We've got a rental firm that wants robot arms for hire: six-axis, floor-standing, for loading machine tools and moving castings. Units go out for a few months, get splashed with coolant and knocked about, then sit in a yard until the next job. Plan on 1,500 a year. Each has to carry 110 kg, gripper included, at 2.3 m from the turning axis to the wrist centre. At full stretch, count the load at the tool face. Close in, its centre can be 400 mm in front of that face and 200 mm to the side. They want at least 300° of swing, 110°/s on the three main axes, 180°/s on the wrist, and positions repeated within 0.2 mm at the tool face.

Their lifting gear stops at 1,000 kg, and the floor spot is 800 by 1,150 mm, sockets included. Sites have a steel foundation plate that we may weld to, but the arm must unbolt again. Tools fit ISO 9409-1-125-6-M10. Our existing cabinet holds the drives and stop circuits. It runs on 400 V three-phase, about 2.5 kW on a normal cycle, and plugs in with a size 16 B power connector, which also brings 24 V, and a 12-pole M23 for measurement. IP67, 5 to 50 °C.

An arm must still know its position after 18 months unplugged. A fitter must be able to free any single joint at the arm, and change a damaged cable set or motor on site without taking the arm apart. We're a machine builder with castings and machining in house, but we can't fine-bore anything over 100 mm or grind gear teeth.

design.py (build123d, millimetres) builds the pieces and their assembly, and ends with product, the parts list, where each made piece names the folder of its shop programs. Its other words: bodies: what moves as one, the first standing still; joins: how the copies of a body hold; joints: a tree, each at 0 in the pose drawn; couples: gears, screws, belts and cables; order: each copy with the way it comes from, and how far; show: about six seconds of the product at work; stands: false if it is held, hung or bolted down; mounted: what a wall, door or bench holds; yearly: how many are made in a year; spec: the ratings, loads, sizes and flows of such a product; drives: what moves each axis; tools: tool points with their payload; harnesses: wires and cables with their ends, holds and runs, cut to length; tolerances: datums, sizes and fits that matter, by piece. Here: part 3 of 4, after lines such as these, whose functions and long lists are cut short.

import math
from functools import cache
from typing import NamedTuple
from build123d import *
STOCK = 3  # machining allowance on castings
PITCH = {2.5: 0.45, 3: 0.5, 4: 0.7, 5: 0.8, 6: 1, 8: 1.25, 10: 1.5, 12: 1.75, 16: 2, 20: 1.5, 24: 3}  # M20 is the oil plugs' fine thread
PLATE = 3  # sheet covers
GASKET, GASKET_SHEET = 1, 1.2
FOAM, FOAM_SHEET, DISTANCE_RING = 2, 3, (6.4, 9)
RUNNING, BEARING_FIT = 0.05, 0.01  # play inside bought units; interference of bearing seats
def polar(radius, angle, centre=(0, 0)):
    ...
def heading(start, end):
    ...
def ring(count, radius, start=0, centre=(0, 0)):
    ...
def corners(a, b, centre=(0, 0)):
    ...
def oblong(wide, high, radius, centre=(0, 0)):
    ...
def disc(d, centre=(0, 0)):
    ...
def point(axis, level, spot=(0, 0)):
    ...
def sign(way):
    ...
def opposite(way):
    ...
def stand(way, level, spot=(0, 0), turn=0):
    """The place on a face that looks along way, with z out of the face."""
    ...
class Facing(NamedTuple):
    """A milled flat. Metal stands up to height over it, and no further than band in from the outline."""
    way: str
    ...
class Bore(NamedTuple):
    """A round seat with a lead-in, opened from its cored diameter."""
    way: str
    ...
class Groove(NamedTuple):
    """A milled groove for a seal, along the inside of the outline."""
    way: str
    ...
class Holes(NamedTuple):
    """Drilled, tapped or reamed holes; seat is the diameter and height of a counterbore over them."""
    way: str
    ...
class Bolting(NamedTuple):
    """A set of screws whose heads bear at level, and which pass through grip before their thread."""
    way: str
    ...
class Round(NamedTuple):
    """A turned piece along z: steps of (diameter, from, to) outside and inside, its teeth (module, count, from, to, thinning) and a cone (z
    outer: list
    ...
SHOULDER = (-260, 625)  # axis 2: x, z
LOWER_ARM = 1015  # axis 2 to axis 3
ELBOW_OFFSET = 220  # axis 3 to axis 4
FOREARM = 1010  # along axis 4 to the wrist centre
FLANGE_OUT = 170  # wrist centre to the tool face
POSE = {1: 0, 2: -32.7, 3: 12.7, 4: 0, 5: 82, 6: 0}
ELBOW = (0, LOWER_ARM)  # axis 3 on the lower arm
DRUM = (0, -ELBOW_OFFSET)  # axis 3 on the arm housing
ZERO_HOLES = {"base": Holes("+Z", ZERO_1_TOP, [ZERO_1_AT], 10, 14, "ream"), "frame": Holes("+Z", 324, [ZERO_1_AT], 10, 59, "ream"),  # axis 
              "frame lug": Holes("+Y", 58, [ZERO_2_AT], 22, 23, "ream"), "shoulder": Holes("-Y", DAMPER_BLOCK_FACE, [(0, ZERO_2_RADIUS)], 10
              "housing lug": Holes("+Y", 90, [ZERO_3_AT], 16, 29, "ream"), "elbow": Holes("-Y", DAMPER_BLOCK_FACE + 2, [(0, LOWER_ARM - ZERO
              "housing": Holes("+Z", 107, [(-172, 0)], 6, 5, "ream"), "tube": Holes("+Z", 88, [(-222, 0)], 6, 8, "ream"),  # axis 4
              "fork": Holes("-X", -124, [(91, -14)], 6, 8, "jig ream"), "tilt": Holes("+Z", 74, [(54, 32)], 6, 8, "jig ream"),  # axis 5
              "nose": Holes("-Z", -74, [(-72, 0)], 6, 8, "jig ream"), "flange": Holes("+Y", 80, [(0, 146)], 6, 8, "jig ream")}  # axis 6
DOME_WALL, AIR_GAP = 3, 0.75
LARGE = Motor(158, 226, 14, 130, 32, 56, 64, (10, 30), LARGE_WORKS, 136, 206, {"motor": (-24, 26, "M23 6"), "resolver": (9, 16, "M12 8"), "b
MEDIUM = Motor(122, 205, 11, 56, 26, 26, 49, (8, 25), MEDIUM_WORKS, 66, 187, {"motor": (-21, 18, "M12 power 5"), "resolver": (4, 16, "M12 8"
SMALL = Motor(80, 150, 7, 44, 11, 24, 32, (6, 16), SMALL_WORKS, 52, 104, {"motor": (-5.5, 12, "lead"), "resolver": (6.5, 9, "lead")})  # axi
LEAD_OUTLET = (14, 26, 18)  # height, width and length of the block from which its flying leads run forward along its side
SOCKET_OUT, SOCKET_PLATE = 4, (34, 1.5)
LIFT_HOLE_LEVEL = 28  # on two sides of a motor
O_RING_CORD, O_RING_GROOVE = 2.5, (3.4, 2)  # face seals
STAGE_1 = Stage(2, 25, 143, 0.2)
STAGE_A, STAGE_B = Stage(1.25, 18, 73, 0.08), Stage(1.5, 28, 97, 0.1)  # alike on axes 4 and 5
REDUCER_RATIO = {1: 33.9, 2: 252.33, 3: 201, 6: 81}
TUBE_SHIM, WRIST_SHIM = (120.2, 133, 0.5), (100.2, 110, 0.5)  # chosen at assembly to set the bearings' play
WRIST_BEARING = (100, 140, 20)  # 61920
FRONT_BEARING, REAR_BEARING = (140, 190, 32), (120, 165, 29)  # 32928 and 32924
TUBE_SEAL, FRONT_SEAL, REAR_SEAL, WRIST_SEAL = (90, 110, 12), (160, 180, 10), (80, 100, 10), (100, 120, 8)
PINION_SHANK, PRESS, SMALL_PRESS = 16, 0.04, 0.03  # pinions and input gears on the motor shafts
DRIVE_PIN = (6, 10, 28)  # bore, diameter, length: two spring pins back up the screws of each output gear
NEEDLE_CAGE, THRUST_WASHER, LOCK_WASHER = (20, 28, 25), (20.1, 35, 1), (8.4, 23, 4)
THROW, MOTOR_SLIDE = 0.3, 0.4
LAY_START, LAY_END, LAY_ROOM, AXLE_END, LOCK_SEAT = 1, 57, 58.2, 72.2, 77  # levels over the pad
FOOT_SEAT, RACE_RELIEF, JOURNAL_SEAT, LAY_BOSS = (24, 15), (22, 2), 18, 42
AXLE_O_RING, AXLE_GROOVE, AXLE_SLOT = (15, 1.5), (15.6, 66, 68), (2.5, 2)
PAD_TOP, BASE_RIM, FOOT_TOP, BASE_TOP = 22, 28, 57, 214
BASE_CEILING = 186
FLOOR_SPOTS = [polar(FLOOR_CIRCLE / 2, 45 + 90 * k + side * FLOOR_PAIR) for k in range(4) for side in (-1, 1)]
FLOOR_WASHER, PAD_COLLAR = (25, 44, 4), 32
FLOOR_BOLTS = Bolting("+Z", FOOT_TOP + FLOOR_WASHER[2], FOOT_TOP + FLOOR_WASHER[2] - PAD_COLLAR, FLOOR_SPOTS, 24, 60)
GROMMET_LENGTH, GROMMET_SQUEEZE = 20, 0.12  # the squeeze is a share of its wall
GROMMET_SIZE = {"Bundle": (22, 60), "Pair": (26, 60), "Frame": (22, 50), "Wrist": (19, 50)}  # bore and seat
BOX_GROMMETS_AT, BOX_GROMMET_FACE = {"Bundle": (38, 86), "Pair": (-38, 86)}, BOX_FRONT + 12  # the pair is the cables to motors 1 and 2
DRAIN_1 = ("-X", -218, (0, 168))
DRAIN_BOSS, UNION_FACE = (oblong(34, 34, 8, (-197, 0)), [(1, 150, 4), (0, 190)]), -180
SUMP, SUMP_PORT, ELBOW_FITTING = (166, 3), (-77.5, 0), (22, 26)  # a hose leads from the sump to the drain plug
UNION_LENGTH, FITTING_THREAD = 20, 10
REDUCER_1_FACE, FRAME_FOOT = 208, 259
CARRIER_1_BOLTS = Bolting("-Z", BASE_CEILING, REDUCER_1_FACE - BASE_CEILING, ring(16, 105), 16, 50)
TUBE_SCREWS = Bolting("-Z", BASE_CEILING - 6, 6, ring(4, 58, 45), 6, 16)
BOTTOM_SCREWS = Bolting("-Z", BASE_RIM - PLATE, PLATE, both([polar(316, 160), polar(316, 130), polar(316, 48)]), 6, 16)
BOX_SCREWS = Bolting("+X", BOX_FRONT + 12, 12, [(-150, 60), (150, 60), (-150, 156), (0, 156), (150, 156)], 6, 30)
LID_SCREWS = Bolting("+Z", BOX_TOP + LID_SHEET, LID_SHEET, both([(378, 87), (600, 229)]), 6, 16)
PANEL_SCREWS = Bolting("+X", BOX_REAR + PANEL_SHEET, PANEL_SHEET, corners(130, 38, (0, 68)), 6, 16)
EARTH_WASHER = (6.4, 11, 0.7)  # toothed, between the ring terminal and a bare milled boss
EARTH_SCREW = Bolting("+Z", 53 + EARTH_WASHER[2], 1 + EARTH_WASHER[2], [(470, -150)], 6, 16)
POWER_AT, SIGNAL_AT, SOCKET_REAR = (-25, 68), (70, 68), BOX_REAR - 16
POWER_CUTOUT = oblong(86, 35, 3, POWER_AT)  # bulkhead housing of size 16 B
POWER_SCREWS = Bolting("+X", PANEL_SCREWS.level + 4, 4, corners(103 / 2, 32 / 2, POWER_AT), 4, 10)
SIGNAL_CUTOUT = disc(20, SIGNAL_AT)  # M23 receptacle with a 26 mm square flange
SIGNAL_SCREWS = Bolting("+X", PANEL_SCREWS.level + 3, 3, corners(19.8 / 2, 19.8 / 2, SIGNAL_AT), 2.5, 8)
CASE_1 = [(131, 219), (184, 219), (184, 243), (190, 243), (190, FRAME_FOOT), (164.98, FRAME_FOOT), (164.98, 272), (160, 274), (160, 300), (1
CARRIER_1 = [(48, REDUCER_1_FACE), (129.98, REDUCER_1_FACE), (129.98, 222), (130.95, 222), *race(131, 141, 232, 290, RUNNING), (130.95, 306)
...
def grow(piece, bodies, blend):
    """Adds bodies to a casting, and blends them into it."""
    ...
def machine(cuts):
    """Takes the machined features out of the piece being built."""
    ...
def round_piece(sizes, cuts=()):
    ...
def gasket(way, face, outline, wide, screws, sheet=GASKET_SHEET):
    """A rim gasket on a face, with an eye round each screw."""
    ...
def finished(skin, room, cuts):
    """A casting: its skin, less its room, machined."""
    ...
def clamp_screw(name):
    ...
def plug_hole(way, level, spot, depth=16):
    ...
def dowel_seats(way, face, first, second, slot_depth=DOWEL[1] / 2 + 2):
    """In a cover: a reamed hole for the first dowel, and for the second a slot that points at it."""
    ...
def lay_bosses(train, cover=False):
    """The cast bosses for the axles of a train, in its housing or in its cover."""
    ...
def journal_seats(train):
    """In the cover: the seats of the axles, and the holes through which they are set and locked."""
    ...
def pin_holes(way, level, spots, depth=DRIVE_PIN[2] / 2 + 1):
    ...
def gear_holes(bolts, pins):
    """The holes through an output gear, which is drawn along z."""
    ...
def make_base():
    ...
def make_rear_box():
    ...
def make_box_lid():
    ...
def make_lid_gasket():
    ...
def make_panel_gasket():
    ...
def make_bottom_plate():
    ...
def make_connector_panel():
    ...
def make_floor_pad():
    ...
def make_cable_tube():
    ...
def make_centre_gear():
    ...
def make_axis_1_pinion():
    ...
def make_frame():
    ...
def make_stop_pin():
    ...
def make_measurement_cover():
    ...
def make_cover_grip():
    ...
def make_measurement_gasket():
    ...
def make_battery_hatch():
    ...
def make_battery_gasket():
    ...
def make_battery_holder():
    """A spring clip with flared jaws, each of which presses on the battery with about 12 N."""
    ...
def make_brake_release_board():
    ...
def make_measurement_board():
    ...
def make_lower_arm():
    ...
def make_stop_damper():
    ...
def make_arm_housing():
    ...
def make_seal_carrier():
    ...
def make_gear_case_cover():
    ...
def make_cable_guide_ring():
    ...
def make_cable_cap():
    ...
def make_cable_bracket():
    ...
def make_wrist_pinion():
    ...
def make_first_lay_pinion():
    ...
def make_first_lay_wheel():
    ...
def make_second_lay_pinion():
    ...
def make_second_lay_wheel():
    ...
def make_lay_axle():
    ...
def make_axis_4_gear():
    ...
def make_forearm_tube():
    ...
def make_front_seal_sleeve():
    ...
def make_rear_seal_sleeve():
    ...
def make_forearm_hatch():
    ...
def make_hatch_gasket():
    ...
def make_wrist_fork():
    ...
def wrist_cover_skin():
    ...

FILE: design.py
@cache
def wrist_cover_room():
    with BuildPart() as room:
        add(mound("Y", CABLE_CHEEK, COVER_ROOM))
        add([boss("+Y", CABLE_FACE + STOCK + 1, [spot], 21, 34, 0) for spot in COVER_SCREWS.spots], mode=Mode.SUBTRACT)
        add([boss("+Y", COVER_FACE + 18, [spot], 18, 16) for spot in COVER_TAPS], mode=Mode.SUBTRACT)
    return room.part


WRIST_COVER_CUTS = [Facing("+Y", CABLE_FACE - COVER_GASKET, [(*c[:2], c[2] + 10) for c in CABLE_CHEEK]), COVER_SCREWS.clear(14, 24), Holes("-Y", COVER_FACE, COVER_TAPS, 8, 10, "tap")]


def make_wrist_cover():
    return finished(wrist_cover_skin(), wrist_cover_room(), WRIST_COVER_CUTS)


def make_wrist_gasket():
    return gasket("-Y", CABLE_FACE, CABLE_CHEEK, 8, COVER_RIM_SPOTS, COVER_GASKET_SHEET)


@cache
def wrist_gear_cover_skin():
    with BuildPart() as cover:
        add(mound("Y", GEAR_CHEEK, [(0, GEAR_FACE - STOCK), (0.5, GEAR_FACE + 7, 4), (24, GEAR_COVER_FACE, 8)]))
        add(mound("Y", GEAR_HUMP, [(0, GEAR_FACE), (2, HUMP_FACE, 8)]))
        grow(cover, [boss("+Y", TRAIN_5.level + LOCK_SEAT + 2, [seat], LAY_BOSS - 4, 12) for seat in TRAIN_5.locks.spots], 3)
    return cover.part


@cache
def wrist_gear_cover_room():
    with BuildPart() as room:
        add(mound("Y", GEAR_CHEEK, [(CHEEK_RIM, GEAR_FACE - STOCK - 1), (CHEEK_RIM + 1, GEAR_FACE + 3), (30, GEAR_COVER_FACE - 10, 4)]))
        add(mound("Y", GEAR_HUMP, [(HUMP_WALL, GEAR_FACE), (HUMP_WALL + 1, HUMP_FACE - HUMP_WALL, 3)]))
        add(lay_bosses(TRAIN_5, True), mode=Mode.SUBTRACT)
    return room.part


WRIST_GEAR_COVER_CUTS = [Facing("-Y", GEAR_FACE, [(*c[:2], c[2] + 10) for c in GEAR_CHEEK], band=40), *journal_seats(TRAIN_5),
                         *dowel_seats("-Y", GEAR_FACE, *GEAR_COVER_DOWELS, GEAR_COVER_SLOT), GEAR_COVER_SCREWS.clear(12, 14), *[plug_hole(*plug, 13) for plug in WRIST_PLUGS]]


def make_wrist_gear_cover():
    return finished(wrist_gear_cover_skin(), wrist_gear_cover_room(), WRIST_GEAR_COVER_CUTS)


AXIS_5_GEAR_CUTS = gear_holes(BULL_5_BOLTS, BULL_5_PINS)
SUPPORT_SHAFT_CUTS = [SUPPORT_BOLTS._replace(way="+Z", level=-SUPPORT_BOLTS.level).clear(), clamp_screw("hub").tapped()._replace(way="+Z", level=SUPPORT_FACE, depth=16)]


def make_axis_5_gear():
    return round_piece(BULL_5, AXIS_5_GEAR_CUTS)


def make_support_shaft():
    return round_piece(SUPPORT_SHAFT, SUPPORT_SHAFT_CUTS)


@cache
def tilt_housing_skin():
    with BuildPart() as housing:
        add(mound("X", TILT_BOX, [(0, -70, 10), (0, TILT_REAR + STOCK)]))
        add(prism("Y", disc(TILT_HUB), -HUB_RIM - STOCK, HUB_RIM + STOCK))
        add([turned("X", TILT_NOSE), mound("Z", *TILT_LUG)])
    return housing.part


@cache
def tilt_housing_room():
    with BuildPart() as room:
        add(mound("X", TILT_ROOM, [(0, MOTOR_6_FACE + STOCK, 3), (0, TILT_REAR + 30)]))
        add(turned("X", TILT_NOSE_ROOM))
        add([prism("X", LEAD_CHANNEL, 0, TILT_REAR + 30), prism("Y", disc(46), -HUB_RIM - 30, 0)])
    return room.part


def hub_seat(way):
    rim, face = sign(way) * HUB_RIM, sign(way) * HUB_FACE
    return [Facing(way, rim, disc(136)), Facing(way, face, disc(HUB_RECESS), HUB_RIM - HUB_FACE, cutter=20), Groove(way, face, disc(HUB_O_RING + O_RING_CORD + O_RING_GROOVE[0]), *O_RING_GROOVE, 3)]


TILT_HOUSING_CUTS = [Facing("-X", TILT_FRONT, disc(180), band=35), Bore("-X", TILT_FRONT, (0, 0), 120, 10, 112), Bore("-X", -76, (0, 0), SMALL.pilot, 22, 38), CASE_6_BOLTS.tapped(),
                     Facing("+X", TILT_REAR, oblong(160, 150, 34), band=35), Facing("+X", MOTOR_6_FACE, oblong(88, 88, 11), cutter=20), HOOD_SCREWS.tapped(),
                     *hub_seat("+Y"), Bore("+Y", HUB_FACE, (0, 0), 50, 6), BULL_5_BOLTS.tapped(), pin_holes("+Y", HUB_FACE, BULL_5_PINS),
                     *hub_seat("-Y"), Bore("-Y", -HUB_FACE, (0, 0), 54, 6, 44), SUPPORT_BOLTS.tapped()]
TILT_JIG_HOLES = [MOTOR_6_HOLES, ZERO_HOLES["tilt"], ZERO_HOLES["nose"]]


def make_tilt_housing():
    return finished(tilt_housing_skin(), tilt_housing_room(), [*TILT_HOUSING_CUTS, *TILT_JIG_HOLES])


def motor_6_hood_skin():
    return mound("X", TILT_BOX, MOTOR_6_HOOD)


def motor_6_hood_room():
    return mound("X", TILT_BOX, MOTOR_6_HOOD_ROOM)


MOTOR_6_HOOD_CUTS = [Facing("-X", TILT_REAR + GASKET, oblong(160, 150, 34), band=35), HOOD_SCREWS.clear(10, 3)]


def make_motor_6_hood():
    return finished(motor_6_hood_skin(), motor_6_hood_room(), MOTOR_6_HOOD_CUTS)


def make_hood_gasket():
    return gasket("+X", TILT_REAR, TILT_BOX, 14, HOOD_SCREWS.spots)


TOOL_FLANGE_CUTS = [FLANGE_BOLTS._replace(way="+Z", level=-FLANGE_BOLTS.level).clear(), Holes("+Z", FLANGE_OUT, ring(6, TOOL_CIRCLE / 2), 10, 18, "tap"), Holes("+Z", FLANGE_OUT, [polar(TOOL_CIRCLE / 2, 90)], 10, 12, "ream")]


def make_tool_flange():
    return round_piece(TOOL_FLANGE, [*TOOL_FLANGE_CUTS, ZERO_HOLES["flange"]])


# ================================================================ Motor covers
def octagon(motor):
    return [(*spot, 8) for spot in ring(8, (motor.side / 2 - 8) / math.cos(math.radians(22.5)), 22.5)]


def motor_cover_skin(motor):
    flat, high = motor.dome
    with BuildPart() as cover:
        add(turned("Z", [(0, 1), (motor.side / 2 - 1, 1), (motor.side / 2 - 2, 0.4 * high, 6), (flat, high, 4), (0, high)]))
        add([boss("-Z", DOME_WALL - 1, [spot, (1.2 * spot[0], 1.2 * spot[1])], 12, high, 0) for spot in motor.cover_spots], mode=Mode.SUBTRACT)
        add(prism("Z", octagon(motor), 0, DOME_WALL))
        with Locations(*motor.cover_spots):
            Hole(motor.cover_screws.hole / 2)
    return cover.part


def motor_cover_room(motor):
    flat, high = motor.dome
    with BuildPart() as room:
        add(turned("Z", [(0, -1), (motor.side / 2 - 4, -1), (motor.side / 2 - 5, 0.4 * high - 1.6, 4), (flat - 1, high - DOME_WALL, 3), (0, high - DOME_WALL)]))
        add([boss("-Z", -2, [spot], 17, high + 2, 0) for spot in motor.cover_spots], mode=Mode.SUBTRACT)
    return room.part


def make_large_motor_cover():
    return finished(motor_cover_skin(LARGE), motor_cover_room(LARGE), [])


def make_medium_motor_cover():
    return finished(motor_cover_skin(MEDIUM), motor_cover_room(MEDIUM), [])


# ================================================================ Bought units
def tube(bore, d, start, end):
    return turned("Z", [(bore / 2, start), (d / 2, start), (d / 2, end), (bore / 2, end)])


def washer(sizes):
    return tube(*sizes[:2], 0, sizes[2])


def o_ring_groove(way, face, bore, centre=(0, 0)):
    """The groove of a face seal, sunk along way from the face."""
    wide, deep = O_RING_GROOVE
    r, floor = (bore + O_RING_CORD - wide) / 2, face + sign(way) * deep
    return turned(way, [(r, face), (r + wide, face), (r + wide, floor), (r, floor)], centre)

def make_motor_housing(motor):
    flute = motor.side - 2 * motor.bolt_offset + 1.8 * motor.bolt[0] + 2
    inside = 0.4 * motor.side
    with BuildPart() as housing:
        with BuildSketch():
            RectangleRounded(motor.side, motor.side, 0.09 * motor.side)
        extrude(amount=motor.length)
        with BuildSketch(Plane.XY.offset(motor.flange)):
            with GridLocations(motor.side, motor.side, 2, 2):
                RectangleRounded(flute, flute, motor.bolt[0])
                Rectangle(flute, flute, rotation=45)
        extrude(amount=motor.length, mode=Mode.SUBTRACT)
        with BuildSketch(Plane.XY.offset(0.82 * motor.length)):  # the seam of the connection box
            Rectangle(motor.side + 2, motor.side + 2)
            Rectangle(motor.side - 2, motor.side - 2, mode=Mode.SUBTRACT)
        extrude(amount=1, mode=Mode.SUBTRACT)
        add(tube(0, motor.pilot - 0.04, -4, 0))
        journal = motor.shaft / 2 + 2.05
        add(turned("Z", [(0, -5), (journal, -5), (journal, 0.08 * motor.length), (inside, 0.08 * motor.length), (inside, 0.96 * motor.length), (0, 0.96 * motor.length)]), mode=Mode.SUBTRACT)
        add(tube(0, motor.works.stator, motor.works.stack[0], motor.works.brake[0]), mode=Mode.SUBTRACT)
        add(o_ring_groove("+Z", 0, motor.o_ring), mode=Mode.SUBTRACT)
        side = motor.side / 2
        machine([motor.bolting("+Z", 0).clear()])
        if motor is SMALL:
            high, wide, long = LEAD_OUTLET
            add(prism("Z", oblong(high + 4, wide, 2, (side + high / 2 - 2, 0)), motor.socket_level, motor.socket_level + long))
            add([prism("Z", disc(d, (side + high / 2, y)), motor.socket_level, motor.socket_level - SOCKET_OUT) for y, d, _ in motor.sockets.values()])
        else:
            add([prism("X", disc(d, (y, motor.socket_level)), side - 2, side + SOCKET_OUT) for y, d, _ in motor.sockets.values()])
            wide, (high, thick) = motor.side - 1.45 * flute, SOCKET_PLATE
            add(prism("X", oblong(wide, high, 4, (0, motor.socket_level)), side, side + thick))
            add([boss("+X", side + 2 * thick, [spot], 5, thick, 0.8) for spot in corners(wide / 2 - 4, high / 2 - 4, (0, motor.socket_level))])
            machine([motor.cover_screws.tapped(), *[Holes(way, sign(way) * side, [(0, LIFT_HOLE_LEVEL)], 6.8, 8) for way in ("+Y", "-Y")]])
    return housing.part


def make_motor_stator(motor):
    return tube(motor.works.rotor + 2 * AIR_GAP, motor.works.stator, *motor.works.stack)


def make_motor_brake(motor):
    return tube(motor.shaft + 4.1, 0.8 * motor.side, *motor.works.brake)


def make_motor_resolver(motor):
    return tube(motor.shaft + 4.5, motor.shaft + 30, *motor.works.resolver)


def make_motor_rotor(motor):
    with BuildPart() as rotor:
        add(tube(0, motor.shaft, -motor.shaft_length, 0))
        add(tube(0, motor.shaft + 4, -3, motor.works.resolver[1]))
        add(tube(0, motor.works.rotor, *motor.works.stack))
        if motor is MEDIUM:
            add(tube(0, PINION_SHANK, -motor.shaft_length, 2), mode=Mode.SUBTRACT)
    return rotor.part


def make_reducer_case(axis, profile, bolts, centre=(0, 0)):
    with BuildPart() as case:
        add(turned(bolts.way, profile, centre))
        add(o_ring_groove(bolts.way, bolts.joint, CASE_O_RINGS[axis], centre), mode=Mode.SUBTRACT)
        machine([bolts.clear(21, 30) if axis == 1 else bolts.clear()])
    return case.part


def make_reducer_shaft(way, profile, bolts=None, centre=(0, 0), o_ring=0):
    """A reducer's output carrier or its input gear."""
    with BuildPart() as shaft:
        add(turned(way, profile, centre))
        if o_ring:
            add(o_ring_groove(opposite(bolts.way), bolts.joint, o_ring, centre), mode=Mode.SUBTRACT)
        machine([bolts.tapped()] if bolts else [])
    return shaft.part


def make_bearing_ring(sizes, outer):
    bore, d, wide = sizes
    track = bore + 0.32 * (d - bore)
    return round_piece(Round([(d if outer else track, 0, wide)], [(track + 0.1 if outer else bore, 0, wide)]))


def make_sealed_ring(sizes):
    """An outer ring with a rubbing seal set into each face."""
    bore, d, wide = sizes
    with BuildPart() as outer:
        add(make_bearing_ring(sizes, True))
        add([tube(bore, d - 10, *span) for span in ((0, 0.4), (wide - 0.4, wide))], mode=Mode.SUBTRACT)
    return outer.part


def make_taper_ring(sizes, outer):
    """The cup's back lies at z = 0, the cone's back at the full width."""
    r, rim, wide = sizes[0] / 2, sizes[1] / 2, sizes[2]
    cup = 0.78 * wide
    track = lambda z: rim - (rim - r) * (0.36 - 0.24 * z / cup)
    if outer:
        return turned("Z", [(track(0), 0), (rim, 0), (rim, cup), (track(cup), cup)])
    return turned("Z", [(r, 0.5), ((r + rim) / 2, 0.5), *[(track(z) - RUNNING, z) for z in (0.1 * wide, cup)], (0.6 * r + 0.4 * rim, wide), (r, wide)])


def make_shaft_seal(sizes):
    r, rim, wide = sizes[0] / 2, sizes[1] / 2, sizes[2]
    return turned("Z", [(r + 1, 0), (rim, 0), (rim, wide), (rim - 2, wide), (rim - 2, 2), (r + 3.5, 2), (r + 3.5, wide - 1), (r, wide - 1), (r, wide - 3)])


def make_sealing_cap():
    r, wide = SEALING_CAP[0] / 2, SEALING_CAP[1]
    return turned("Z", [(r - 2.5, 0), (r, 0), (r, wide), (0, wide), (0, wide - 2), (r - 2.5, wide - 2)])


def make_grommet(name):
    """Its collar lies on z = 0, and its body goes into the seat below, which squeezes the slit shut."""
    bore, seat = GROMMET_SIZE[name]
    r = (seat + GROMMET_SQUEEZE * (seat - bore)) / 2
    with BuildPart() as grommet:
        add(turned("Z", [(bore / 2, -GROMMET_LENGTH), (seat / 2 - 1, -GROMMET_LENGTH), (r, 6 - GROMMET_LENGTH), (r, 0), (r + 3, 0), (r + 3, 3), (bore / 2, 3)]))
        Box(seat, 0.5, 3, align=(Align.MIN, Align.CENTER, Align.MIN), mode=Mode.SUBTRACT)
    return grommet.part


def make_o_ring(bore, cord=O_RING_CORD):
    with BuildPart() as seal:
        Torus((bore + cord) / 2, cord / 2)
    return seal.part


def make_drive_pin():
    bore, d, length = DRIVE_PIN
    with BuildPart() as pin:
        add(round_piece(Round([(d, -length / 2, length / 2)], [(bore, -length / 2, length / 2)])))
        Box(d, 1, length, align=(Align.MIN, Align.CENTER, Align.CENTER), mode=Mode.SUBTRACT)
    return pin.part


@cache
def make_cap_screw(size, length):
    head, key = {2.5: (4.5, 2), 3: (5.5, 2.5), 4: (7, 3), 5: (8.5, 4), 6: (10, 5), 8: (13, 6), 10: (16, 8), 12: (18, 10), 16: (24, 14), 24: (36, 19)}[size]
    with BuildPart() as screw:
        add(turned("Z", [(0, -length), (size / 2, -length), (size / 2, 0), (head / 2, 0), (head / 2, 0.9 * size), (head / 2 - 0.1 * size, size), (0, size)]))
        with BuildSketch(Plane.XY.offset(size)):
            RegularPolygon(key / 2, 6, major_radius=False)
        extrude(amount=-0.55 * size, mode=Mode.SUBTRACT)
    return screw.part


def make_button_screw(length):
    with BuildPart() as screw:
        add(turned("Z", [(0, -length), (3, -length), (3, 0), (5.25, 0), (5.25, 0.5), (4.4, 2), (2.4, 3.3), (0, 3.3)]))
        with BuildSketch(Plane.XY.offset(3.3)):
            RegularPolygon(2, 6, major_radius=False)
        extrude(amount=-2, mode=Mode.SUBTRACT)
    return screw.part


def make_set_screw():
    with BuildPart() as screw:
        add(tube(0, 10, -20, 0))
        with BuildSketch():
            RegularPolygon(2.5, 6, major_radius=False)
        extrude(amount=-7, mode=Mode.SUBTRACT)
    return screw.part


def make_oil_plug():
    with BuildPart() as plug:
        add([tube(0, 20, -10, 0), tube(0, 29, 0, 4)])
        with BuildSketch(Plane.XY.offset(4)):
            RegularPolygon(12, 6, major_radius=False)
        extrude(amount=14)
    return plug.part


def make_hose_fitting(high, reach=0):
    """A push-in fitting: straight, or an elbow that reaches out along x."""
    with BuildPart() as fitting:
        add([tube(0, FITTING_THREAD, -FITTING_THREAD, 0), tube(0, 14, 0, high + 8 * bool(reach))])
        with BuildSketch():
            RegularPolygon(7.5, 6, major_radius=False)
        extrude(amount=8)
        if reach:
            add(prism("X", disc(13, (0, high)), 0, reach))
            add(prism("X", disc(5, (0, high)), 0, reach), mode=Mode.SUBTRACT)
        add(tube(0, 6, -FITTING_THREAD, high + 3), mode=Mode.SUBTRACT)
    return fitting.part


def make_cable_clamp(bundle):
    """A rubber-lined P-clip, with its screw at the origin and the cable along y."""
    r = bundle / 2
    with BuildPart() as clip:
        with BuildSketch(Plane.XZ):
            with Locations((-8, 0)):
                Rectangle(8 + CLAMP_REACH + r / 2, CLAMP_FOOT, align=Align.MIN)
            with Locations((CLAMP_REACH + r, r + CLAMP_BAND)):
                Circle(r + CLAMP_BAND)
                Circle(r, mode=Mode.SUBTRACT)
        extrude(amount=CLAMP_WIDE / 2, both=True)
        Hole(3.3)
    return clip.part


def make_socket(cutout, flange, body, screws):
    with BuildPart() as socket:
        add(prism("X", cutout, SOCKET_REAR, screws.joint, 0.2))
        add(prism("X", flange, screws.joint, screws.level))
        add(prism("X", body, screws.level, screws.level + 25))
        machine([screws.clear()])
    return socket.part


def make_brake_button():
    (d, _, length), cord = BUTTON_THREAD, BUTTON_O_RING[1]
    with BuildPart() as button:
        add([tube(0, d - 1.5, -POST_LENGTH, -length), tube(0, d, -length, 0)])
        add(turned("Z", [(0, 0), (BUTTON_D / 2, 0), (BUTTON_D / 2, BUTTON_HIGH, 1.5), (0, BUTTON_HIGH)]))
        add([tube(d, d + 2.6 * cord, 0, 0.8 * cord), tube(0, BUTTON_WELL[0], BUTTON_HIGH - BUTTON_WELL[1], BUTTON_HIGH)], mode=Mode.SUBTRACT)
    return button.part


def make_button_nut():
    with BuildPart() as nut:
        with BuildSketch():
            RegularPolygon(BUTTON_NUT[0] / 2, 6, major_radius=False)
            Circle(BUTTON_THREAD[0] / 2, mode=Mode.SUBTRACT)
        extrude(amount=BUTTON_NUT[1])
    return nut.part


def make_vent():
    neck = VENT_D / 2 - 2.1
    with BuildPart() as vent:
        add(turned("Z", [(0, 3), (VENT_D / 2, 3), (VENT_D / 2, 0), (neck, 0), (neck, -PLATE - 0.1), (neck + 0.6, -PLATE - 0.1), (neck - 0.3, -8), (neck - 1, -8), (neck - 1, 1.5), (0, 1.5)]))
        with PolarLocations(0, 3, angular_range=180):
            Box(VENT_D, 3, 9, align=(Align.CENTER, Align.CENTER, Align.MAX), mode=Mode.SUBTRACT)
    return vent.part


def make_board_post():
    return turned("Z", [(0, 0), (2.1, 0), (2.1, POST_LENGTH), (1.5, POST_LENGTH), (1.5, POST_LENGTH - 9.5), (0, POST_LENGTH - 9.5)])


def make_board_spacer():
    with BuildPart() as spacer:
        with BuildSketch():
            RegularPolygon(2.75, 6, major_radius=False)
        extrude(amount=SPACER_LENGTH)
        add(tube(0, 3, -6, 0))
        add(tube(0, 3, SPACER_LENGTH - 8, SPACER_LENGTH), mode=Mode.SUBTRACT)
    return spacer.part


AT_LOWER_ARM = Pos(point("Y", 0, SHOULDER)) * Rot(0, -POSE[2], 0)
AT_HOUSING = AT_LOWER_ARM * Pos(0, 0, LOWER_ARM) * Rot(0, -POSE[3], 0) * Pos(0, 0, ELBOW_OFFSET)
AT_WRIST = AT_HOUSING * Pos(-FOREARM, 0, 0)
AT_TILT = AT_WRIST * Rot(0, -POSE[5], 0)
AT_FLOOR = Pos()
AT_SHOULDER = Pos(point("Y", 0, SHOULDER))

MOTORS = {1: (LARGE, AT_FLOOR, "+Z", MOTOR_1_FACE, MOTOR_1_AT, -90),  # size, link, way, face, centre, side of the sockets
          2: (LARGE, AT_FLOOR, "-Y", MOTOR_2_FACE, SHOULDER, 0),
          3: (MEDIUM, AT_HOUSING, "-Y", MOTOR_3_FACE, DRUM, 180),
          4: (MEDIUM, AT_HOUSING, "-X", MOTOR_4_FACE, MOTOR_4_AT, -90),
          5: (MEDIUM, AT_WRIST, "-Y", MOTOR_5_FACE, MOTOR_5_AT, 0),
          6: (SMALL, AT_TILT, "+X", MOTOR_6_FACE, (0, 0), 180)}
AT_MOTOR = {n: link * stand(*seat) for n, (_, link, *seat) in MOTORS.items()}
MOTOR_BODY = {1: "frame", 2: "frame", 3: "arm housing", 4: "arm housing", 5: "forearm", 6: "tilt"}
MOTOR_NAME = {1: "Large motor {}-1", 2: "Large motor {}-2", 3: "Medium motor {}-1", 4: "Medium motor {}-2", 5: "Medium motor {}-3", 6: "Small motor {}-1"}
TRAINS = {4: (AT_HOUSING, TRAIN_4), 5: (AT_WRIST, TRAIN_5)}
CLAMP_ON = {**dict.fromkeys(("well", "pair", "gather", "rear", "frame"), ("frame", AT_FLOOR)), "shoulder": ("lower arm", AT_LOWER_ARM), "elbow": ("lower arm", AT_LOWER_ARM),
            "top": ("arm housing", AT_HOUSING), "side": ("arm housing", AT_HOUSING), "cheek": ("forearm", AT_WRIST), "hub": ("tilt", AT_TILT)}
GROMMETS = {"box": ("Bundle grommet-1", "Rear box-1", stand("+X", BOX_GROMMET_FACE, BOX_GROMMETS_AT["Bundle"])),  # copy, seat, place
            "box pair": ("Pair grommet-1", "Rear box-1", stand("+X", BOX_GROMMET_FACE, BOX_GROMMETS_AT["Pair"])),
            "gland": ("Frame grommet-1", "Frame-1", stand("+X", GLAND_FACE, GLAND_AT)),
            "wrist": ("Wrist grommet-1", "Wrist fork-1", AT_WRIST * stand("-X", FORK_ROOM[-1][0]))}
AT_CLAMP = {name: CLAMP_ON[name][1] * stand(*clamp[:4]) for name, clamp in CLAMPS.items()}
CLAMP_NAME = {name: f"Cable clamp {clamp[4]}-{[c[4] for c in CLAMPS.values()][:k + 1].count(clamp[4])}" for k, (name, clamp) in enumerate(CLAMPS.items())}


def meshed(stage, pinion_at, wheel_at, wheel_turn=0):
    """The turn of a pinion whose teeth stand in the gaps of its wheel."""
    toward = heading(wheel_at, pinion_at)
    return toward + 180 + 180 / stage.pinion - (wheel_turn - toward) * stage.ratio


# Screws of reducers, output gears and the wrist joint are of grade 12.9; M10 takes 70 N m, on dry faces.
# Every screw but the earth screw is set with medium thread lock, which is not drawn
SCREWED = {  # joint: head, body, link, screws
    "floor": ("Cap", "base", AT_FLOOR, FLOOR_BOLTS), "carrier 1": ("Cap", "base", AT_FLOOR, CARRIER_1_BOLTS), "cable tube": ("Button", "base", AT_FLOOR, TUBE_SCREWS),
    "bottom": ("Button", "base", AT_FLOOR, BOTTOM_SCREWS), "rear box": ("Cap", "base", AT_FLOOR, BOX_SCREWS), "lid": ("Button", "base", AT_FLOOR, LID_SCREWS),
    "panel": ("Button", "base", AT_FLOOR, PANEL_SCREWS), "power": ("Cap", "base", AT_FLOOR, POWER_SCREWS), "signal": ("Cap", "base", AT_FLOOR, SIGNAL_SCREWS), "earth": ("Earth", "base", AT_FLOOR, EARTH_SCREW),
    "case 1": ("Cap", "frame", AT_FLOOR, CASE_1_BOLTS), "centre gear": ("Cap", "centre gear", AT_FLOOR, CENTRE_GEAR_SCREWS), "case 2": ("Cap", "frame", AT_FLOOR, CASE_2_BOLTS),
    "plate": ("Button", "frame", AT_FLOOR, PLATE_SCREWS), "battery": ("Button", "frame", AT_FLOOR, BATTERY_SCREWS), "holder": ("Cap", "frame", AT_FLOOR, HOLDER_SCREWS),
    "test port": ("Cap", "frame", AT_FLOOR, TEST_SCREW), "boards": ("Cap", "frame", AT_FLOOR, Bolting("+Y", MEASURE_BOARD_Y + BOARD[2], BOARD[2], BOARD_POSTS, 3, 8)),
    "carrier 2": ("Cap", "lower arm", AT_LOWER_ARM, CARRIER_2_BOLTS), "carrier 3": ("Cap", "lower arm", AT_LOWER_ARM, CARRIER_3_BOLTS), "dampers": ("Button", "lower arm", AT_LOWER_ARM, DAMPER_SCREWS),
    "case 3": ("Cap", "arm housing", AT_HOUSING, CASE_3_BOLTS), "nose": ("Cap", "arm housing", AT_HOUSING, NOSE_SCREWS), "gear case": ("Cap", "arm housing", AT_HOUSING, CASE_SCREWS),
    "guide": ("Cap", "arm housing", AT_HOUSING, GUIDE_SCREWS), "cap": ("Cap", "arm housing", AT_HOUSING, CAP_SCREWS), "bracket": ("Button", "arm housing", AT_HOUSING, BRACKET_SCREWS),
    "hatch": ("Button", "forearm", AT_HOUSING, HATCH_SCREWS), "wrist": ("Cap", "forearm", AT_HOUSING, WRIST_BOLTS), "wrist cover": ("Button", "forearm", AT_WRIST, COVER_SCREWS),
    "axis 4 gear": ("Cap", "forearm", AT_HOUSING, BULL_4_BOLTS), "gear cover": ("Cap", "forearm", AT_WRIST, GEAR_COVER_SCREWS), "axis 5 gear": ("Cap", "tilt", AT_TILT, BULL_5_BOLTS), "support": ("Cap", "tilt", AT_TILT, SUPPORT_BOLTS),
    "hood": ("Cap", "tilt", AT_TILT, HOOD_SCREWS), "case 6": ("Cap", "tilt", AT_TILT, CASE_6_BOLTS), "flange": ("Flange", "flange", AT_TILT, FLANGE_BOLTS),
    **{f"motor {n}": ("Cap", MOTOR_BODY[n], link, size.bolting(way, face, centre)) for n, (size, link, way, face, centre, _) in MOTORS.items()},
    **{f"motor cover {n}": ("Cap", MOTOR_BODY[n], AT_MOTOR[n], MOTORS[n][0].cover_screws) for n in range(1, 6)},
    **{f"axles {n}": ("Cap", MOTOR_BODY[n], link, train.locks) for n, (link, train) in TRAINS.items()},
    **{f"{name} clamp": ("Button", *CLAMP_ON[name], clamp_screw(name)) for name in CLAMPS}}
SCREW_PLACES, SCREWS, SCREW_STANDARD = {}, {}, {}
for joint, (head, _, link, bolting) in SCREWED.items():
    kind = f"{head} screw M{bolting.size}x{bolting.length}"
    places = SCREW_PLACES.setdefault(kind, [])
    SCREWS[joint] = [f"{kind}-{len(places) + k + 1}" for k in range(len(bolting.spots))]
    places += bolting.places(link)
    SCREW_STANDARD[kind] = f"{'ISO7380' if head == 'Button' else 'ISO4762'} M{bolting.size}x{bolting.length}"


def copies(piece, places):
    return [place * piece for place in places]


def cap_screws(size, length):
    return copies(make_cap_screw(size, length), SCREW_PLACES[f"Cap screw M{size}x{length}"])


def in_motors(piece, size, lift=0):
    return [AT_MOTOR[n] * Pos(0, 0, lift) * piece for n in MOTORS if MOTORS[n][0] is size]


if __name__ == "__main__":
    squeezed = O_RING_GROOVE[1] / 2
    axles = [link * stand(train.way, train.level, *axle) for link, train in TRAINS.values() for axle in train.axles]
    gear_side, cable_side = (AT_WRIST * stand(way, sign(way) * (BEARING_TOP - WRIST_BEARING[2])) for way in ("+Y", "-Y"))
    distance_rings = [stand("-Y", face, spot) for face, screws in ((RECESS_FACE, PLATE_SCREWS), (RECESS_FACE, BATTERY_SCREWS), (PLATE_FACE, BATTERY_SCREWS)) for spot in screws.spots]
    wrist_seals = [AT_WRIST * stand(way, sign(way) * (GAP - 5)) for way in ("+Y", "-Y")]
    drive_pins = [*[AT_HOUSING * stand("+X", TUBE_SHOULDER, spot, 90) for spot in BULL_4_PINS], *[AT_TILT * stand("+Y", HUB_FACE, spot, 90) for spot in BULL_5_PINS]]
    plugs = [stand(*DRAIN_1), stand(*DRAIN_2), *[AT_HOUSING * stand(*plug) for plug in (DRAIN_3, *CASE_PLUGS)], *[AT_WRIST * stand(*plug) for plug in WRIST_PLUGS],
             stand(*FILL_1), stand(*FILL_2), AT_HOUSING * stand(*FILL_3)]
    dowels = [*[AT_HOUSING * stand("+X", CASE_SPLIT - DOWEL[1] / 2, spot) for spot in CASE_DOWELS], *[AT_WRIST * stand("+Y", GEAR_FACE - DOWEL[1] / 2, spot) for spot in GEAR_COVER_DOWELS]]
    assembly = Compound(children=[
        AT_FLOOR * make_base(),  # Base-1
        *copies(make_floor_pad(), [Pos(*spot, 0) for spot in FLOOR_SPOTS]),  # Floor pad
        *copies(washer(FLOOR_WASHER), [Pos(*spot, FOOT_TOP) for spot in FLOOR_SPOTS]),  # Floor washer
        AT_FLOOR * make_bottom_plate(),  # Bottom plate-1
        AT_FLOOR * make_rear_box(),  # Rear box-1
        AT_FLOOR * make_box_lid(),  # Box lid-1
        AT_FLOOR * make_lid_gasket(),  # Lid gasket-1
        AT_FLOOR * make_panel_gasket(),  # Panel gasket-1
        AT_FLOOR * make_connector_panel(),  # Connector panel-1
        AT_FLOOR * make_socket(POWER_CUTOUT, oblong(113, 43, 4, POWER_AT), oblong(93, 43, 4, POWER_AT), POWER_SCREWS),  # Power socket-1
        AT_FLOOR * make_socket(SIGNAL_CUTOUT, oblong(26, 26, 3, SIGNAL_AT), disc(23, SIGNAL_AT), SIGNAL_SCREWS),  # Signal socket-1
        stand("+Z", EARTH_SCREW.joint, *EARTH_SCREW.spots) * washer(EARTH_WASHER),  # Earth washer-1
        GROMMETS["box"][2] * make_grommet("Bundle"),  # Bundle grommet-1
        GROMMETS["box pair"][2] * make_grommet("Pair"),  # Pair grommet-1
        GROMMETS["gland"][2] * make_grommet("Frame"),  # Frame grommet-1
        AT_FLOOR * make_cable_tube(),  # Cable tube-1
        AT_FLOOR * turned("Z", DUST_SEAL),  # Dust seal-1
        AT_FLOOR * make_reducer_case(1, CASE_1, CASE_1_BOLTS),  # Axis 1 reducer case-1
        AT_FLOOR * make_reducer_shaft("Z", CARRIER_1, CARRIER_1_BOLTS, (0, 0), CARRIER_O_RINGS[1]),  # Axis 1 reducer carrier-1
        AT_FLOOR * make_reducer_shaft("Z", INPUT_1, CENTRE_GEAR_SCREWS),  # Axis 1 reducer input-1
        AT_FLOOR * make_centre_gear(),  # Centre gear-1
        stand("+Z", PINION_1_AT, MOTOR_1_AT, meshed(STAGE_1, MOTOR_1_AT, (0, 0))) * make_axis_1_pinion(),  # Axis 1 pinion-1
        Pos(0, 0, FRAME_FOOT - squeezed) * make_o_ring(CASE_O_RINGS[1]),  # Axis 1 O-ring-1
        AT_FLOOR * make_frame(),  # Frame-1
        stand("-Z", TUBE_SEAL_AT + TUBE_SEAL[2]) * make_shaft_seal(TUBE_SEAL),  # Cable tube seal-1
        Pos(*STOP_PIN_AT, STOP_PIN_SEAT - STOP_PIN.outer[-1][1]) * make_stop_pin(),  # Stop pin-1
        stand("-Y", -STOP_PIN.outer[-1][0] / 2 - 20, (STOP_PIN_AT[0], STOP_PIN_SCREW)) * make_set_screw(),  # Set screw-1
        AT_FLOOR * make_measurement_cover(),  # Measurement cover-1
        AT_FLOOR * make_measurement_gasket(),  # Measurement gasket-1
        AT_FLOOR * make_battery_gasket(),  # Battery gasket-1
        *copies(washer((*DISTANCE_RING, FOAM)), distance_rings),  # Distance ring
        stand("-Y", PLATE_FACE, *COVER_GRIP_AT) * make_cover_grip(),  # Cover grip-1
        AT_FLOOR * make_battery_hatch(),  # Battery hatch-1
        stand("-Y", RECESS_FLOOR, BATTERY_AT) * make_battery_holder(),  # Battery holder-1
        stand("-Y", RECESS_FLOOR - BATTERY_LIFT, BATTERY_AT) * prism("Z", oblong(*BATTERY[:2], 6), 0, BATTERY[2]),  # Battery-1
        stand("+Y", BRAKE_BOARD_Y, BOARD_AT) * make_brake_release_board(),  # Brake release board-1
        stand("+Y", MEASURE_BOARD_Y, BOARD_AT) * make_measurement_board(),  # Measurement board-1
        *copies(make_brake_button(), [stand("-Y", PLATE_FACE, spot) for spot in BUTTONS]),  # Brake button
        *copies(make_o_ring(*BUTTON_O_RING), [stand("-Y", PLATE_FACE - 0.4 * BUTTON_O_RING[1], spot) for spot in BUTTONS]),  # Button O-ring
        *copies(make_button_nut(), [stand("+Y", PLATE_FACE + PLATE, spot) for spot in BUTTONS]),  # Button nut
        stand("-Y", PLATE_FACE, VENT_AT) * make_vent(),  # Vent-1
        *copies(make_board_post(), [stand("+Y", PLATE_FACE, spot) for spot in BOARD_POSTS]),  # Board post
        *copies(make_board_spacer(), [stand("+Y", BRAKE_BOARD_Y + BOARD[2], spot) for spot in BOARD_POSTS]),  # Board spacer
        AT_FLOOR * make_reducer_case(2, CASE_2, CASE_2_BOLTS, SHOULDER),  # Axis 2 reducer case-1
        AT_LOWER_ARM * make_reducer_shaft("Y", CARRIER_2, CARRIER_2_BOLTS, (0, 0), CARRIER_O_RINGS[2]),  # Axis 2 reducer carrier-1
        AT_SHOULDER * make_reducer_shaft("Y", INPUT_2),  # Axis 2 reducer input-1
        stand("+Y", SHOULDER_FACE + squeezed, SHOULDER) * make_o_ring(CASE_O_RINGS[2]),  # Axis 2 O-ring-1
        AT_LOWER_ARM * make_lower_arm(),  # Lower arm-1
        *copies(make_stop_damper(), [AT_LOWER_ARM * stand("-Y", DAMPER_SEAT, *damper) for damper in DAMPERS]),  # Stop damper
        AT_HOUSING * make_reducer_case(3, CASE_3, CASE_3_BOLTS, DRUM),  # Axis 3 reducer case-1
        AT_LOWER_ARM * make_reducer_shaft("Y", CARRIER_3, CARRIER_3_BOLTS, ELBOW, CARRIER_O_RINGS[3]),  # Axis 3 reducer carrier-1

        AT_HOUSING * make_reducer_shaft("Y", INPUT_3, None, DRUM),  # Axis 3 reducer input-1
        AT_HOUSING * stand("+Y", ELBOW_FACE + squeezed, DRUM) * make_o_ring(CASE_O_RINGS[3]),  # Axis 3 O-ring-1
        *copies(make_o_ring(CARRIER_O_RINGS[1]), [Pos(0, 0, REDUCER_1_FACE + squeezed), stand("+Y", OUTPUT_2 - squeezed, SHOULDER)]),  # Carrier O-ring
        AT_LOWER_ARM * stand("+Y", OUTPUT_3 - squeezed, ELBOW) * make_o_ring(CARRIER_O_RINGS[3]),  # Elbow carrier O-ring-1
        Pos(0, 0, BASE_CEILING + 0.6 * O_RING_GROOVE[0]) * make_o_ring(TUBE_SEAL[0]),  # Cable tube O-ring-1
        AT_HOUSING * make_arm_housing(),  # Arm housing-1
        AT_HOUSING * make_seal_carrier(),  # Seal carrier-1
        AT_HOUSING * stand("-X", NOSE - squeezed) * make_o_ring(NOSE_O_RING),  # Nose O-ring-1
        AT_HOUSING * stand("+X", FRONT_SEAL_AT) * make_shaft_seal(FRONT_SEAL),  # Forearm seal-1
        AT_HOUSING * stand("-X", FRONT_CUP_SEAT) * make_taper_ring(FRONT_BEARING, True),  # Front bearing outer ring-1
        AT_HOUSING * stand("-X", FRONT_CUP_SEAT) * make_taper_ring(FRONT_BEARING, False),  # Front bearing inner ring-1
        AT_HOUSING * stand("+X", REAR_CUP_SEAT) * make_taper_ring(REAR_BEARING, True),  # Rear bearing outer ring-1
        AT_HOUSING * stand("+X", REAR_CUP_SEAT) * make_taper_ring(REAR_BEARING, False),  # Rear bearing inner ring-1
        AT_HOUSING * make_forearm_tube(),  # Forearm tube-1
        AT_HOUSING * stand("+X", 0) * make_front_seal_sleeve(),  # Front seal sleeve-1
        AT_HOUSING * stand("+X", 0) * make_rear_seal_sleeve(),  # Rear seal sleeve-1
        AT_HOUSING * stand("+X", CASE_FLOOR) * washer(TUBE_SHIM),  # Tube shim-1
        AT_HOUSING * stand("+X", 0) * make_axis_4_gear(),  # Axis 4 gear-1
        *copies(make_drive_pin(), drive_pins),  # Drive pin
        *copies(make_wrist_pinion(), [link * stand(t.way, MOTORS[n][3], t.motor, meshed(STAGE_A, t.motor, t.first)) for n, (link, t) in TRAINS.items()]),  # Wrist pinion
        *copies(make_first_lay_wheel(), [link * stand(t.way, t.level, t.first) for link, t in TRAINS.values()]),  # First lay wheel
        *copies(make_first_lay_pinion(), [link * stand(t.way, t.level, t.first, meshed(STAGE_B, t.first, t.second)) for link, t in TRAINS.values()]),  # First lay pinion
        *copies(make_second_lay_wheel(), [link * stand(t.way, t.level, t.second) for link, t in TRAINS.values()]),  # Second lay wheel
        *copies(make_second_lay_pinion(), [link * stand(t.way, t.level, t.second, meshed(t.last, t.second, (0, 0), POSE[n])) for n, (link, t) in TRAINS.items()]),  # Second lay pinion
        *copies(make_lay_axle(), axles),  # Lay axle
        *copies(make_o_ring(*AXLE_O_RING), [axle * Pos(0, 0, sum(AXLE_GROOVE[1:]) / 2) for axle in axles]),  # Axle O-ring
        *copies(washer((NEEDLE_CAGE[0] + 0.03, *NEEDLE_CAGE[1:])), [axle * Pos(THROW, 0, z) for axle in axles for z in (LAY_START + 0.2, LAY_END - 0.2 - NEEDLE_CAGE[2])]),  # Needle cage
        *copies(washer(THRUST_WASHER), [axle * Pos(THROW, 0, z) for axle in axles for z in (0, LAY_ROOM - THRUST_WASHER[2])]),  # Thrust washer
        *copies(washer(LOCK_WASHER), [axle * Pos(0, 0, LOCK_SEAT) for axle in axles]),  # Axle washer
        AT_HOUSING * stand("-X", REAR_SEAL_AT + REAR_SEAL[2]) * make_shaft_seal(REAR_SEAL),  # Rear seal-1
        AT_HOUSING * make_gear_case_cover(),  # Gear case cover-1
        AT_HOUSING * stand("+X", CASE_REAR) * make_cable_guide_ring(),  # Cable guide ring-1
        AT_HOUSING * stand("+X", CASE_REAR) * make_cable_cap(),  # Cable cap-1
        AT_HOUSING * Pos(*BRACKET_AT) * make_cable_bracket(),  # Cable bracket-1
        AT_HOUSING * make_hatch_gasket(),  # Hatch gasket-1
        AT_HOUSING * make_forearm_hatch(),  # Forearm hatch-1
        AT_WRIST * make_wrist_fork(),  # Wrist fork-1
        AT_WRIST * make_wrist_gasket(),  # Wrist gasket-1
        AT_WRIST * make_wrist_cover(),  # Wrist cover-1
        AT_WRIST * make_wrist_gear_cover(),  # Wrist gear cover-1
        GROMMETS["wrist"][2] * make_grommet("Wrist"),  # Wrist grommet-1
        *copies(washer((*POST_SEAL, COVER_GASKET_SHEET)), [AT_WRIST * stand("-Y", CABLE_FACE, spot) for spot in COVER_MID_SPOTS]),  # Post seal
        AT_TILT * stand("+Y", SEALING_CAP_AT) * make_sealing_cap(),  # Sealing cap-1
        AT_TILT * stand("+Y", 0) * make_axis_5_gear(),  # Axis 5 gear-1
        AT_TILT * stand("-Y", 0) * make_support_shaft(),  # Support shaft-1
        AT_TILT * stand("-Y", -BEARING_TOP) * washer(WRIST_SHIM),  # Wrist shim-1
        gear_side * make_bearing_ring(WRIST_BEARING, True),  # Wrist bearing outer ring-1
        gear_side * make_bearing_ring(WRIST_BEARING, False),  # Wrist bearing inner ring-1
        cable_side * make_sealed_ring(WRIST_BEARING),  # Support bearing outer ring-1
        cable_side * make_bearing_ring(WRIST_BEARING, False),  # Support bearing inner ring-1
        *copies(make_o_ring(HUB_O_RING), [AT_TILT * stand(way, sign(way) * (HUB_FACE - squeezed)) for way in ("+Y", "-Y")]),  # Hub O-ring
        *copies(make_shaft_seal(WRIST_SEAL), wrist_seals),  # Shaft seal
        AT_TILT * make_tilt_housing(),  # Tilt housing-1
        AT_TILT * make_hood_gasket(),  # Hood gasket-1
        AT_TILT * make_motor_6_hood(),  # Motor 6 hood-1
        AT_TILT * make_reducer_case(6, CASE_6, CASE_6_BOLTS),  # Axis 6 reducer case-1
        AT_TILT * make_reducer_shaft("X", CARRIER_6, FLANGE_BOLTS),  # Axis 6 reducer carrier-1
        AT_TILT * make_reducer_shaft("X", INPUT_6),  # Axis 6 reducer input-1
        AT_TILT * stand("-X", TILT_FRONT - squeezed) * make_o_ring(CASE_O_RINGS[6]),  # Axis 6 O-ring-1
        AT_TILT * stand("-X", 0) * make_tool_flange(),  # Tool flange-1
        *in_motors(make_motor_housing(LARGE), LARGE),  # Large motor housing
        *in_motors(make_motor_stator(LARGE), LARGE),  # Large motor stator
        *in_motors(make_motor_rotor(LARGE), LARGE),  # Large motor rotor
        *in_motors(make_motor_brake(LARGE), LARGE),  # Large motor brake
        *in_motors(make_motor_resolver(LARGE), LARGE),  # Large motor resolver
        *in_motors(make_o_ring(LARGE.o_ring), LARGE, squeezed),  # Large motor O-ring
        *in_motors(make_large_motor_cover(), LARGE, LARGE.length),  # Large motor cover
        *in_motors(make_motor_housing(MEDIUM), MEDIUM),  # Medium motor housing
        *in_motors(make_motor_stator(MEDIUM), MEDIUM),  # Medium motor stator
        *in_motors(make_motor_rotor(MEDIUM), MEDIUM),  # Medium motor rotor
        *in_motors(make_motor_brake(MEDIUM), MEDIUM),  # Medium motor brake
        *in_motors(make_motor_resolver(MEDIUM), MEDIUM),  # Medium motor resolver
        *in_motors(make_o_ring(MEDIUM.o_ring), MEDIUM, squeezed),  # Medium motor O-ring
        *in_motors(make_medium_motor_cover(), MEDIUM, MEDIUM.length),  # Medium motor cover
        *in_motors(make_motor_housing(SMALL), SMALL),  # Small motor housing
        *in_motors(make_motor_stator(SMALL), SMALL),  # Small motor stator
        *in_motors(make_motor_rotor(SMALL), SMALL),  # Small motor rotor
        *in_motors(make_motor_brake(SMALL), SMALL),  # Small motor brake
        *in_motors(make_motor_resolver(SMALL), SMALL),  # Small motor resolver
        *in_motors(make_o_ring(SMALL.o_ring), SMALL, squeezed),  # Small motor O-ring
        *copies(make_oil_plug(), plugs),  # Oil plug
        stand("-Z", BASE_CEILING, SUMP_PORT, 180) * make_hose_fitting(*ELBOW_FITTING[::-1]),  # Drain elbow-1
        stand("+X", UNION_FACE, DRAIN_1[2]) * make_hose_fitting(UNION_LENGTH),  # Drain union-1
        *copies(round_piece(Round([(DOWEL[0], 0, DOWEL[1])])), dowels),  # Dowel
        *copies(make_cable_clamp(28), [AT_CLAMP[name] for name in CLAMPS if CLAMPS[name][4] == 28]),  # Cable clamp 28
        *copies(make_cable_clamp(22), [AT_CLAMP["well"], AT_CLAMP["gather"]]),  # Cable clamp 22
        AT_CLAMP["pair"] * make_cable_clamp(25),  # Cable clamp 25-1
        *copies(make_cable_clamp(13), [AT_CLAMP["cheek"], AT_CLAMP["hub"]]),  # Cable clamp 13
        *copies(make_button_screw(16), SCREW_PLACES["Button screw M6x16"]),  # Button screw M6x16
        *copies(make_button_screw(20), SCREW_PLACES["Button screw M6x20"]),  # Button screw M6x20
        *copies(make_cap_screw(8, 25), SCREW_PLACES["Flange screw M8x25"]),  # Flange screw M8x25
        *copies(make_cap_screw(6, 16), SCREW_PLACES["Earth screw M6x16"]),  # Earth screw M6x16
        *cap_screws(2.5, 8),  # Cap screw M2.5x8
        *cap_screws(3, 8),  # Cap screw M3x8
        *cap_screws(4, 10),  # Cap screw M4x10
        *cap_screws(5, 12),  # Cap screw M5x12
        *cap_screws(6, 16),  # Cap screw M6x16
        *cap_screws(6, 30),  # Cap screw M6x30
        *cap_screws(8, 20),  # Cap screw M8x20
        *cap_screws(8, 25),  # Cap screw M8x25
        *cap_screws(10, 30),  # Cap screw M10x30
        *cap_screws(10, 40),  # Cap screw M10x40
        *cap_screws(12, 40),  # Cap screw M12x40
        *cap_screws(12, 90),  # Cap screw M12x90
        *cap_screws(16, 50),  # Cap screw M16x50
        *cap_screws(24, 60),  # Cap screw M24x60
    ])


# ================================================================ Pieces
WHITE = "#ececea paint"
IRON, ALLOY, GEAR_STEEL, SHEET, RUBBER = "ductile iron", "aluminium A356", "case-hardening steel 16MnCr5", "steel DC01", "rubber NBR"
MADE = [(IRON, WHITE, ["Base", "Frame", "Lower arm", "Arm housing", "Forearm tube", "Tilt housing"]),
        (ALLOY, WHITE, ["Rear box", "Seal carrier", "Gear case cover", "Wrist fork", "Wrist cover", "Wrist gear cover", "Motor 6 hood"]),
        ("aluminium A380", WHITE, ["Large motor cover", "Medium motor cover"]),
        (GEAR_STEEL, "ground steel", ["Centre gear", "Axis 1 pinion", "Wrist pinion", "First lay pinion", "Second lay pinion", "Lay axle", "Axis 4 gear", "Axis 5 gear"]), (GEAR_STEEL, "steel", ["First lay wheel", "Second lay wheel"]),
        ("alloy steel 42CrMo4", "blackened steel", ["Tool flange", "Support shaft"]), ("alloy steel 42CrMo4", "zinc steel", ["Stop pin"]),
        ("steel C45", "zinc steel", ["Cable tube"]), ("structural steel S355", "zinc steel", ["Floor pad"]),
        (SHEET, WHITE, ["Box lid", "Connector panel", "Measurement cover", "Battery hatch", "Forearm hatch", "Cable bracket"]), (SHEET, "dark grey paint", ["Bottom plate"]),
        ("stainless spring steel 301", "stainless steel", ["Battery holder"]),
        ("foam", "black rubber", ["Lid gasket", "Panel gasket", "Measurement gasket", "Battery gasket"]), (RUBBER, "black rubber", ["Hatch gasket", "Wrist gasket", "Hood gasket"]),
        (RUBBER, "#dcdcd8 plastic", ["Stop damper"]),
        ("acetal (POM)", "black plastic", ["Cable guide ring"]), ("ABS", "#ececea plastic", ["Cable cap"]), ("FR4", "green", ["Brake release board", "Measurement board"]),
        ("bearing steel 100Cr6", "ground steel", ["Front seal sleeve", "Rear seal sleeve"]), ("mild steel S235", WHITE, ["Cover grip"])]
MOTOR_PARTS = {"housing": (WHITE, 0.43), "stator": ("copper", 0.21), "rotor": ("steel", 0.24), "brake": ("blackened steel", 0.11), "resolver": ("aluminium", 0.01)}  # finish, share of the mass
MOTOR_UNITS = {"Large": ("AC servo motor 400 V 6 kW, 30 N m and 25 A rated at 1900 rpm, 75 N m peak, 5400 rpm at most, with resolver and 24 V brake 40 N m", 25000),
               "Medium": ("AC servo motor 400 V 3 kW, 14 N m and 10.8 A rated at 2000 rpm, 36 N m peak, 5000 rpm at most, with resolver and 24 V brake 20 N m", 12500),
               "Small": ("AC servo motor 400 V 1.1 kW, 4.2 N m and 3.2 A rated at 2500 rpm, 11 N m peak, 5000 rpm at most, with resolver, 24 V brake 6 N m and flying leads", 4200)}
REDUCER_PARTS = {"case": WHITE, "carrier": "steel", "input": "ground steel"}
REDUCER_UNITS = {1: ("hollow cycloidal reducer with main bearings, 3100 N m", (24000, 37000, 2600)), 2: ("cycloidal reducer with main bearings, 6600 N m", (18400, 48500, 1900)),
                 3: ("cycloidal reducer with main bearings, 2800 N m", (7000, 20200, 800)), 6: ("cycloidal reducer with main bearings, 410 N m", (1600, 3500, 100))}  # grams


def bought(name, finish, material=None, grams=None, **more):
    return {"bought": name, "finish": finish, **({"material": material, "grams": round(grams, 1)} if material else {}), **more}


def threads(*tapped):
    return [{"male": False, "d": holes.d, "pitch": PITCH[holes.d], "from": point(holes.way, holes.level, spot), "to": point(holes.way, holes.level - sign(holes.way) * holes.depth, spot)}
            for holes in tapped if isinstance(holes, Holes) and holes.kind == "tap" for spot in holes.spots]


def thread(male, d, pitch, start, end, axis="Z"):
    return {"male": male, "d": d, "pitch": pitch, "from": point(axis, start), "to": point(axis, end)}


pieces = {name: {"folder": name.lower().replace(" ", "_"), "material": material, "finish": finish} for material, finish, names in MADE for name in names}
pieces |= {f"{size} motor {part}": bought(unit, finish, "steel", grams * share) for size, (unit, grams) in MOTOR_UNITS.items() for part, (finish, share) in MOTOR_PARTS.items()}
pieces |= {f"Axis {n} reducer {part}": bought(f"{unit}, ratio {REDUCER_RATIO[n]}", finish, "steel", grams) for n, (unit, masses) in REDUCER_UNITS.items() for (part, finish), grams in zip(REDUCER_PARTS.items(), masses)}
pieces |= {f"Axis {n} O-ring": bought(f"ORING {bore}x{O_RING_CORD}", "black rubber") for n, bore in CASE_O_RINGS.items()}
pieces |= {f"{name} O-ring": bought(f"ORING {bore}x{O_RING_CORD}", "black rubber") for name, bore in (("Carrier", CARRIER_O_RINGS[1]), ("Elbow carrier", CARRIER_O_RINGS[3]), ("Cable tube", TUBE_SEAL[0]), ("Hub", HUB_O_RING), ("Nose", NOSE_O_RING))}
pieces |= {f"{name} motor O-ring": bought(f"ORING {size.o_ring}x{O_RING_CORD}", "black rubber") for name, size in zip(MOTOR_UNITS, (LARGE, MEDIUM, SMALL))}
pieces |= {kind: bought(standard, "blackened steel" if "M24" in kind or "Flange" in kind else WHITE if "Cap" in kind else "stainless steel") for kind, standard in SCREW_STANDARD.items()}
pieces |= {f"{name} bearing {side} ring": bought(unit, "ground steel", "bearing steel 100Cr6", grams * share) for side, share in (("outer", 0.32), ("inner", 0.68)) for name, unit, grams in (
    ("Front", "taper roller bearing 32928, 140 x 190 x 32, 205 kN", 2550), ("Rear", "taper roller bearing 32924, 120 x 165 x 29, 165 kN", 1800))}
pieces |= {f"{name} bearing {side} ring": bought(f"deep groove ball bearing {kind}, 100 x 140 x 20, 42 kN", "ground steel", "bearing steel 100Cr6", grams) for side, grams in (("outer", 580), ("inner", 250))
           for name, kind in (("Wrist", "61920 C3"), ("Support", "61920-2RS1 C3, sealed on both sides and greased for life"))}
pieces |= {name: bought("rotary shaft seal {} x {} x {}, type AS, nbr".format(*sizes), "black rubber", "rubber", 0.7 * sizes[0])
           for name, sizes in (("Cable tube seal", TUBE_SEAL), ("Forearm seal", FRONT_SEAL), ("Rear seal", REAR_SEAL), ("Shaft seal", WRIST_SEAL))}
pieces |= {f"Cable clamp {d}": bought(f"P-clip {d} mm, band {CLAMP_WIDE} wide, rubber-lined steel, M6", "zinc steel", "zinc steel", d) for *_, d in CLAMPS.values()}
pieces |= {f"{name} grommet": bought("slit push-in sealing grommet {} x {}, nbr, watertight to 1 bar".format(*sizes), "black rubber", "rubber", sizes[1]) for name, sizes in GROMMET_SIZE.items()}
pieces |= {f"{name} O-ring": bought("ORING {}x{}".format(*sizes), "black rubber") for name, sizes in (("Axle", AXLE_O_RING), ("Button", BUTTON_O_RING))}
pieces |= {"Floor washer": bought("hardened washer 25 x 44 x 4", "blackened steel", "steel", 32),
           "Power socket": bought("heavy-duty panel socket size 16 B with gasket, modular, 500 V: 6 poles 40 A, 16 poles 16 A, leading earth contact with a bar for earths and screens", "grey paint", "aluminium", 320),
           "Signal socket": bought("M23 panel socket with O-ring, 12 poles, screened", "nickel", "brass", 60),
           "Earth washer": bought("toothed lock washer DIN 6798 A {} x {} x {}".format(*EARTH_WASHER), "stainless steel", "steel", 0.3),
           "Dust seal": bought("steel-cased axial dust seal (gamma ring) 260 x 378 x 5", "blackened steel", "steel", 600),
           "Set screw": bought("ISO4026 M10x20", "zinc steel"),
           "Battery": bought("lithium primary battery pack 7.2 V 8.5 Ah with fuse, socket and pull tab", "blue plastic", "steel", 110),
           "Brake button": bought("panel push button 12 mm with guard collar and solder pins, IP67, momentary, normally open, 24 V 2 A", "black plastic", "PA6", 5, threads=[thread(True, *BUTTON_THREAD[:2], 0, -BUTTON_THREAD[2])]),
           "Button nut": bought("thin panel nut M12x0.75, hexagon 14, 2 thick, brass", "nickel", "brass", 1, threads=[thread(False, *BUTTON_THREAD[:2], 0, BUTTON_NUT[1])]),
           "Vent": bought("snap-in membrane vent 20 mm with its seal, IP67", "black plastic", "PA6", 1),
           "Board post": bought(f"blind self-clinching standoff M3 x {POST_LENGTH}", WHITE, "steel", 2, threads=[thread(False, 3, 0.5, POST_LENGTH, POST_LENGTH - 9.5)]),
           "Board spacer": bought("hexagon standoff M3 x 20, male and female", "nickel", "brass", 4, threads=[thread(True, 3, 0.5, 0, -6), thread(False, 3, 0.5, SPACER_LENGTH, SPACER_LENGTH - 8)]),
           "Distance ring": bought("spacer ring {} x {} x {}, stainless".format(*DISTANCE_RING, FOAM), "stainless steel", "steel", 0.5),
           "Post seal": bought("flat sealing washer {} x {} x {}, nbr".format(*POST_SEAL, COVER_GASKET_SHEET), "black rubber", "rubber", 1),
           "Sealing cap": bought("rubber-covered sealing cap {} x {}, nbr".format(*SEALING_CAP), "black rubber", "rubber", 80),
           "Tube shim": bought("laminated shim ring {} x {} x {}".format(*TUBE_SHIM), "steel", "steel", 10),
           "Wrist shim": bought("laminated shim ring {} x {} x {}".format(*WRIST_SHIM), "steel", "steel", 5),
           "Drive pin": bought("slotted spring pin ISO 8752 {} x {}, heavy duty, 70.16 kN".format(*DRIVE_PIN[1:]), "blackened steel", "spring steel", 11),
           "Needle cage": bought("needle roller bearing, cage assembly K {} x {} x {}, 30.5 kN".format(*NEEDLE_CAGE), "ground steel", "bearing steel 100Cr6", 32),
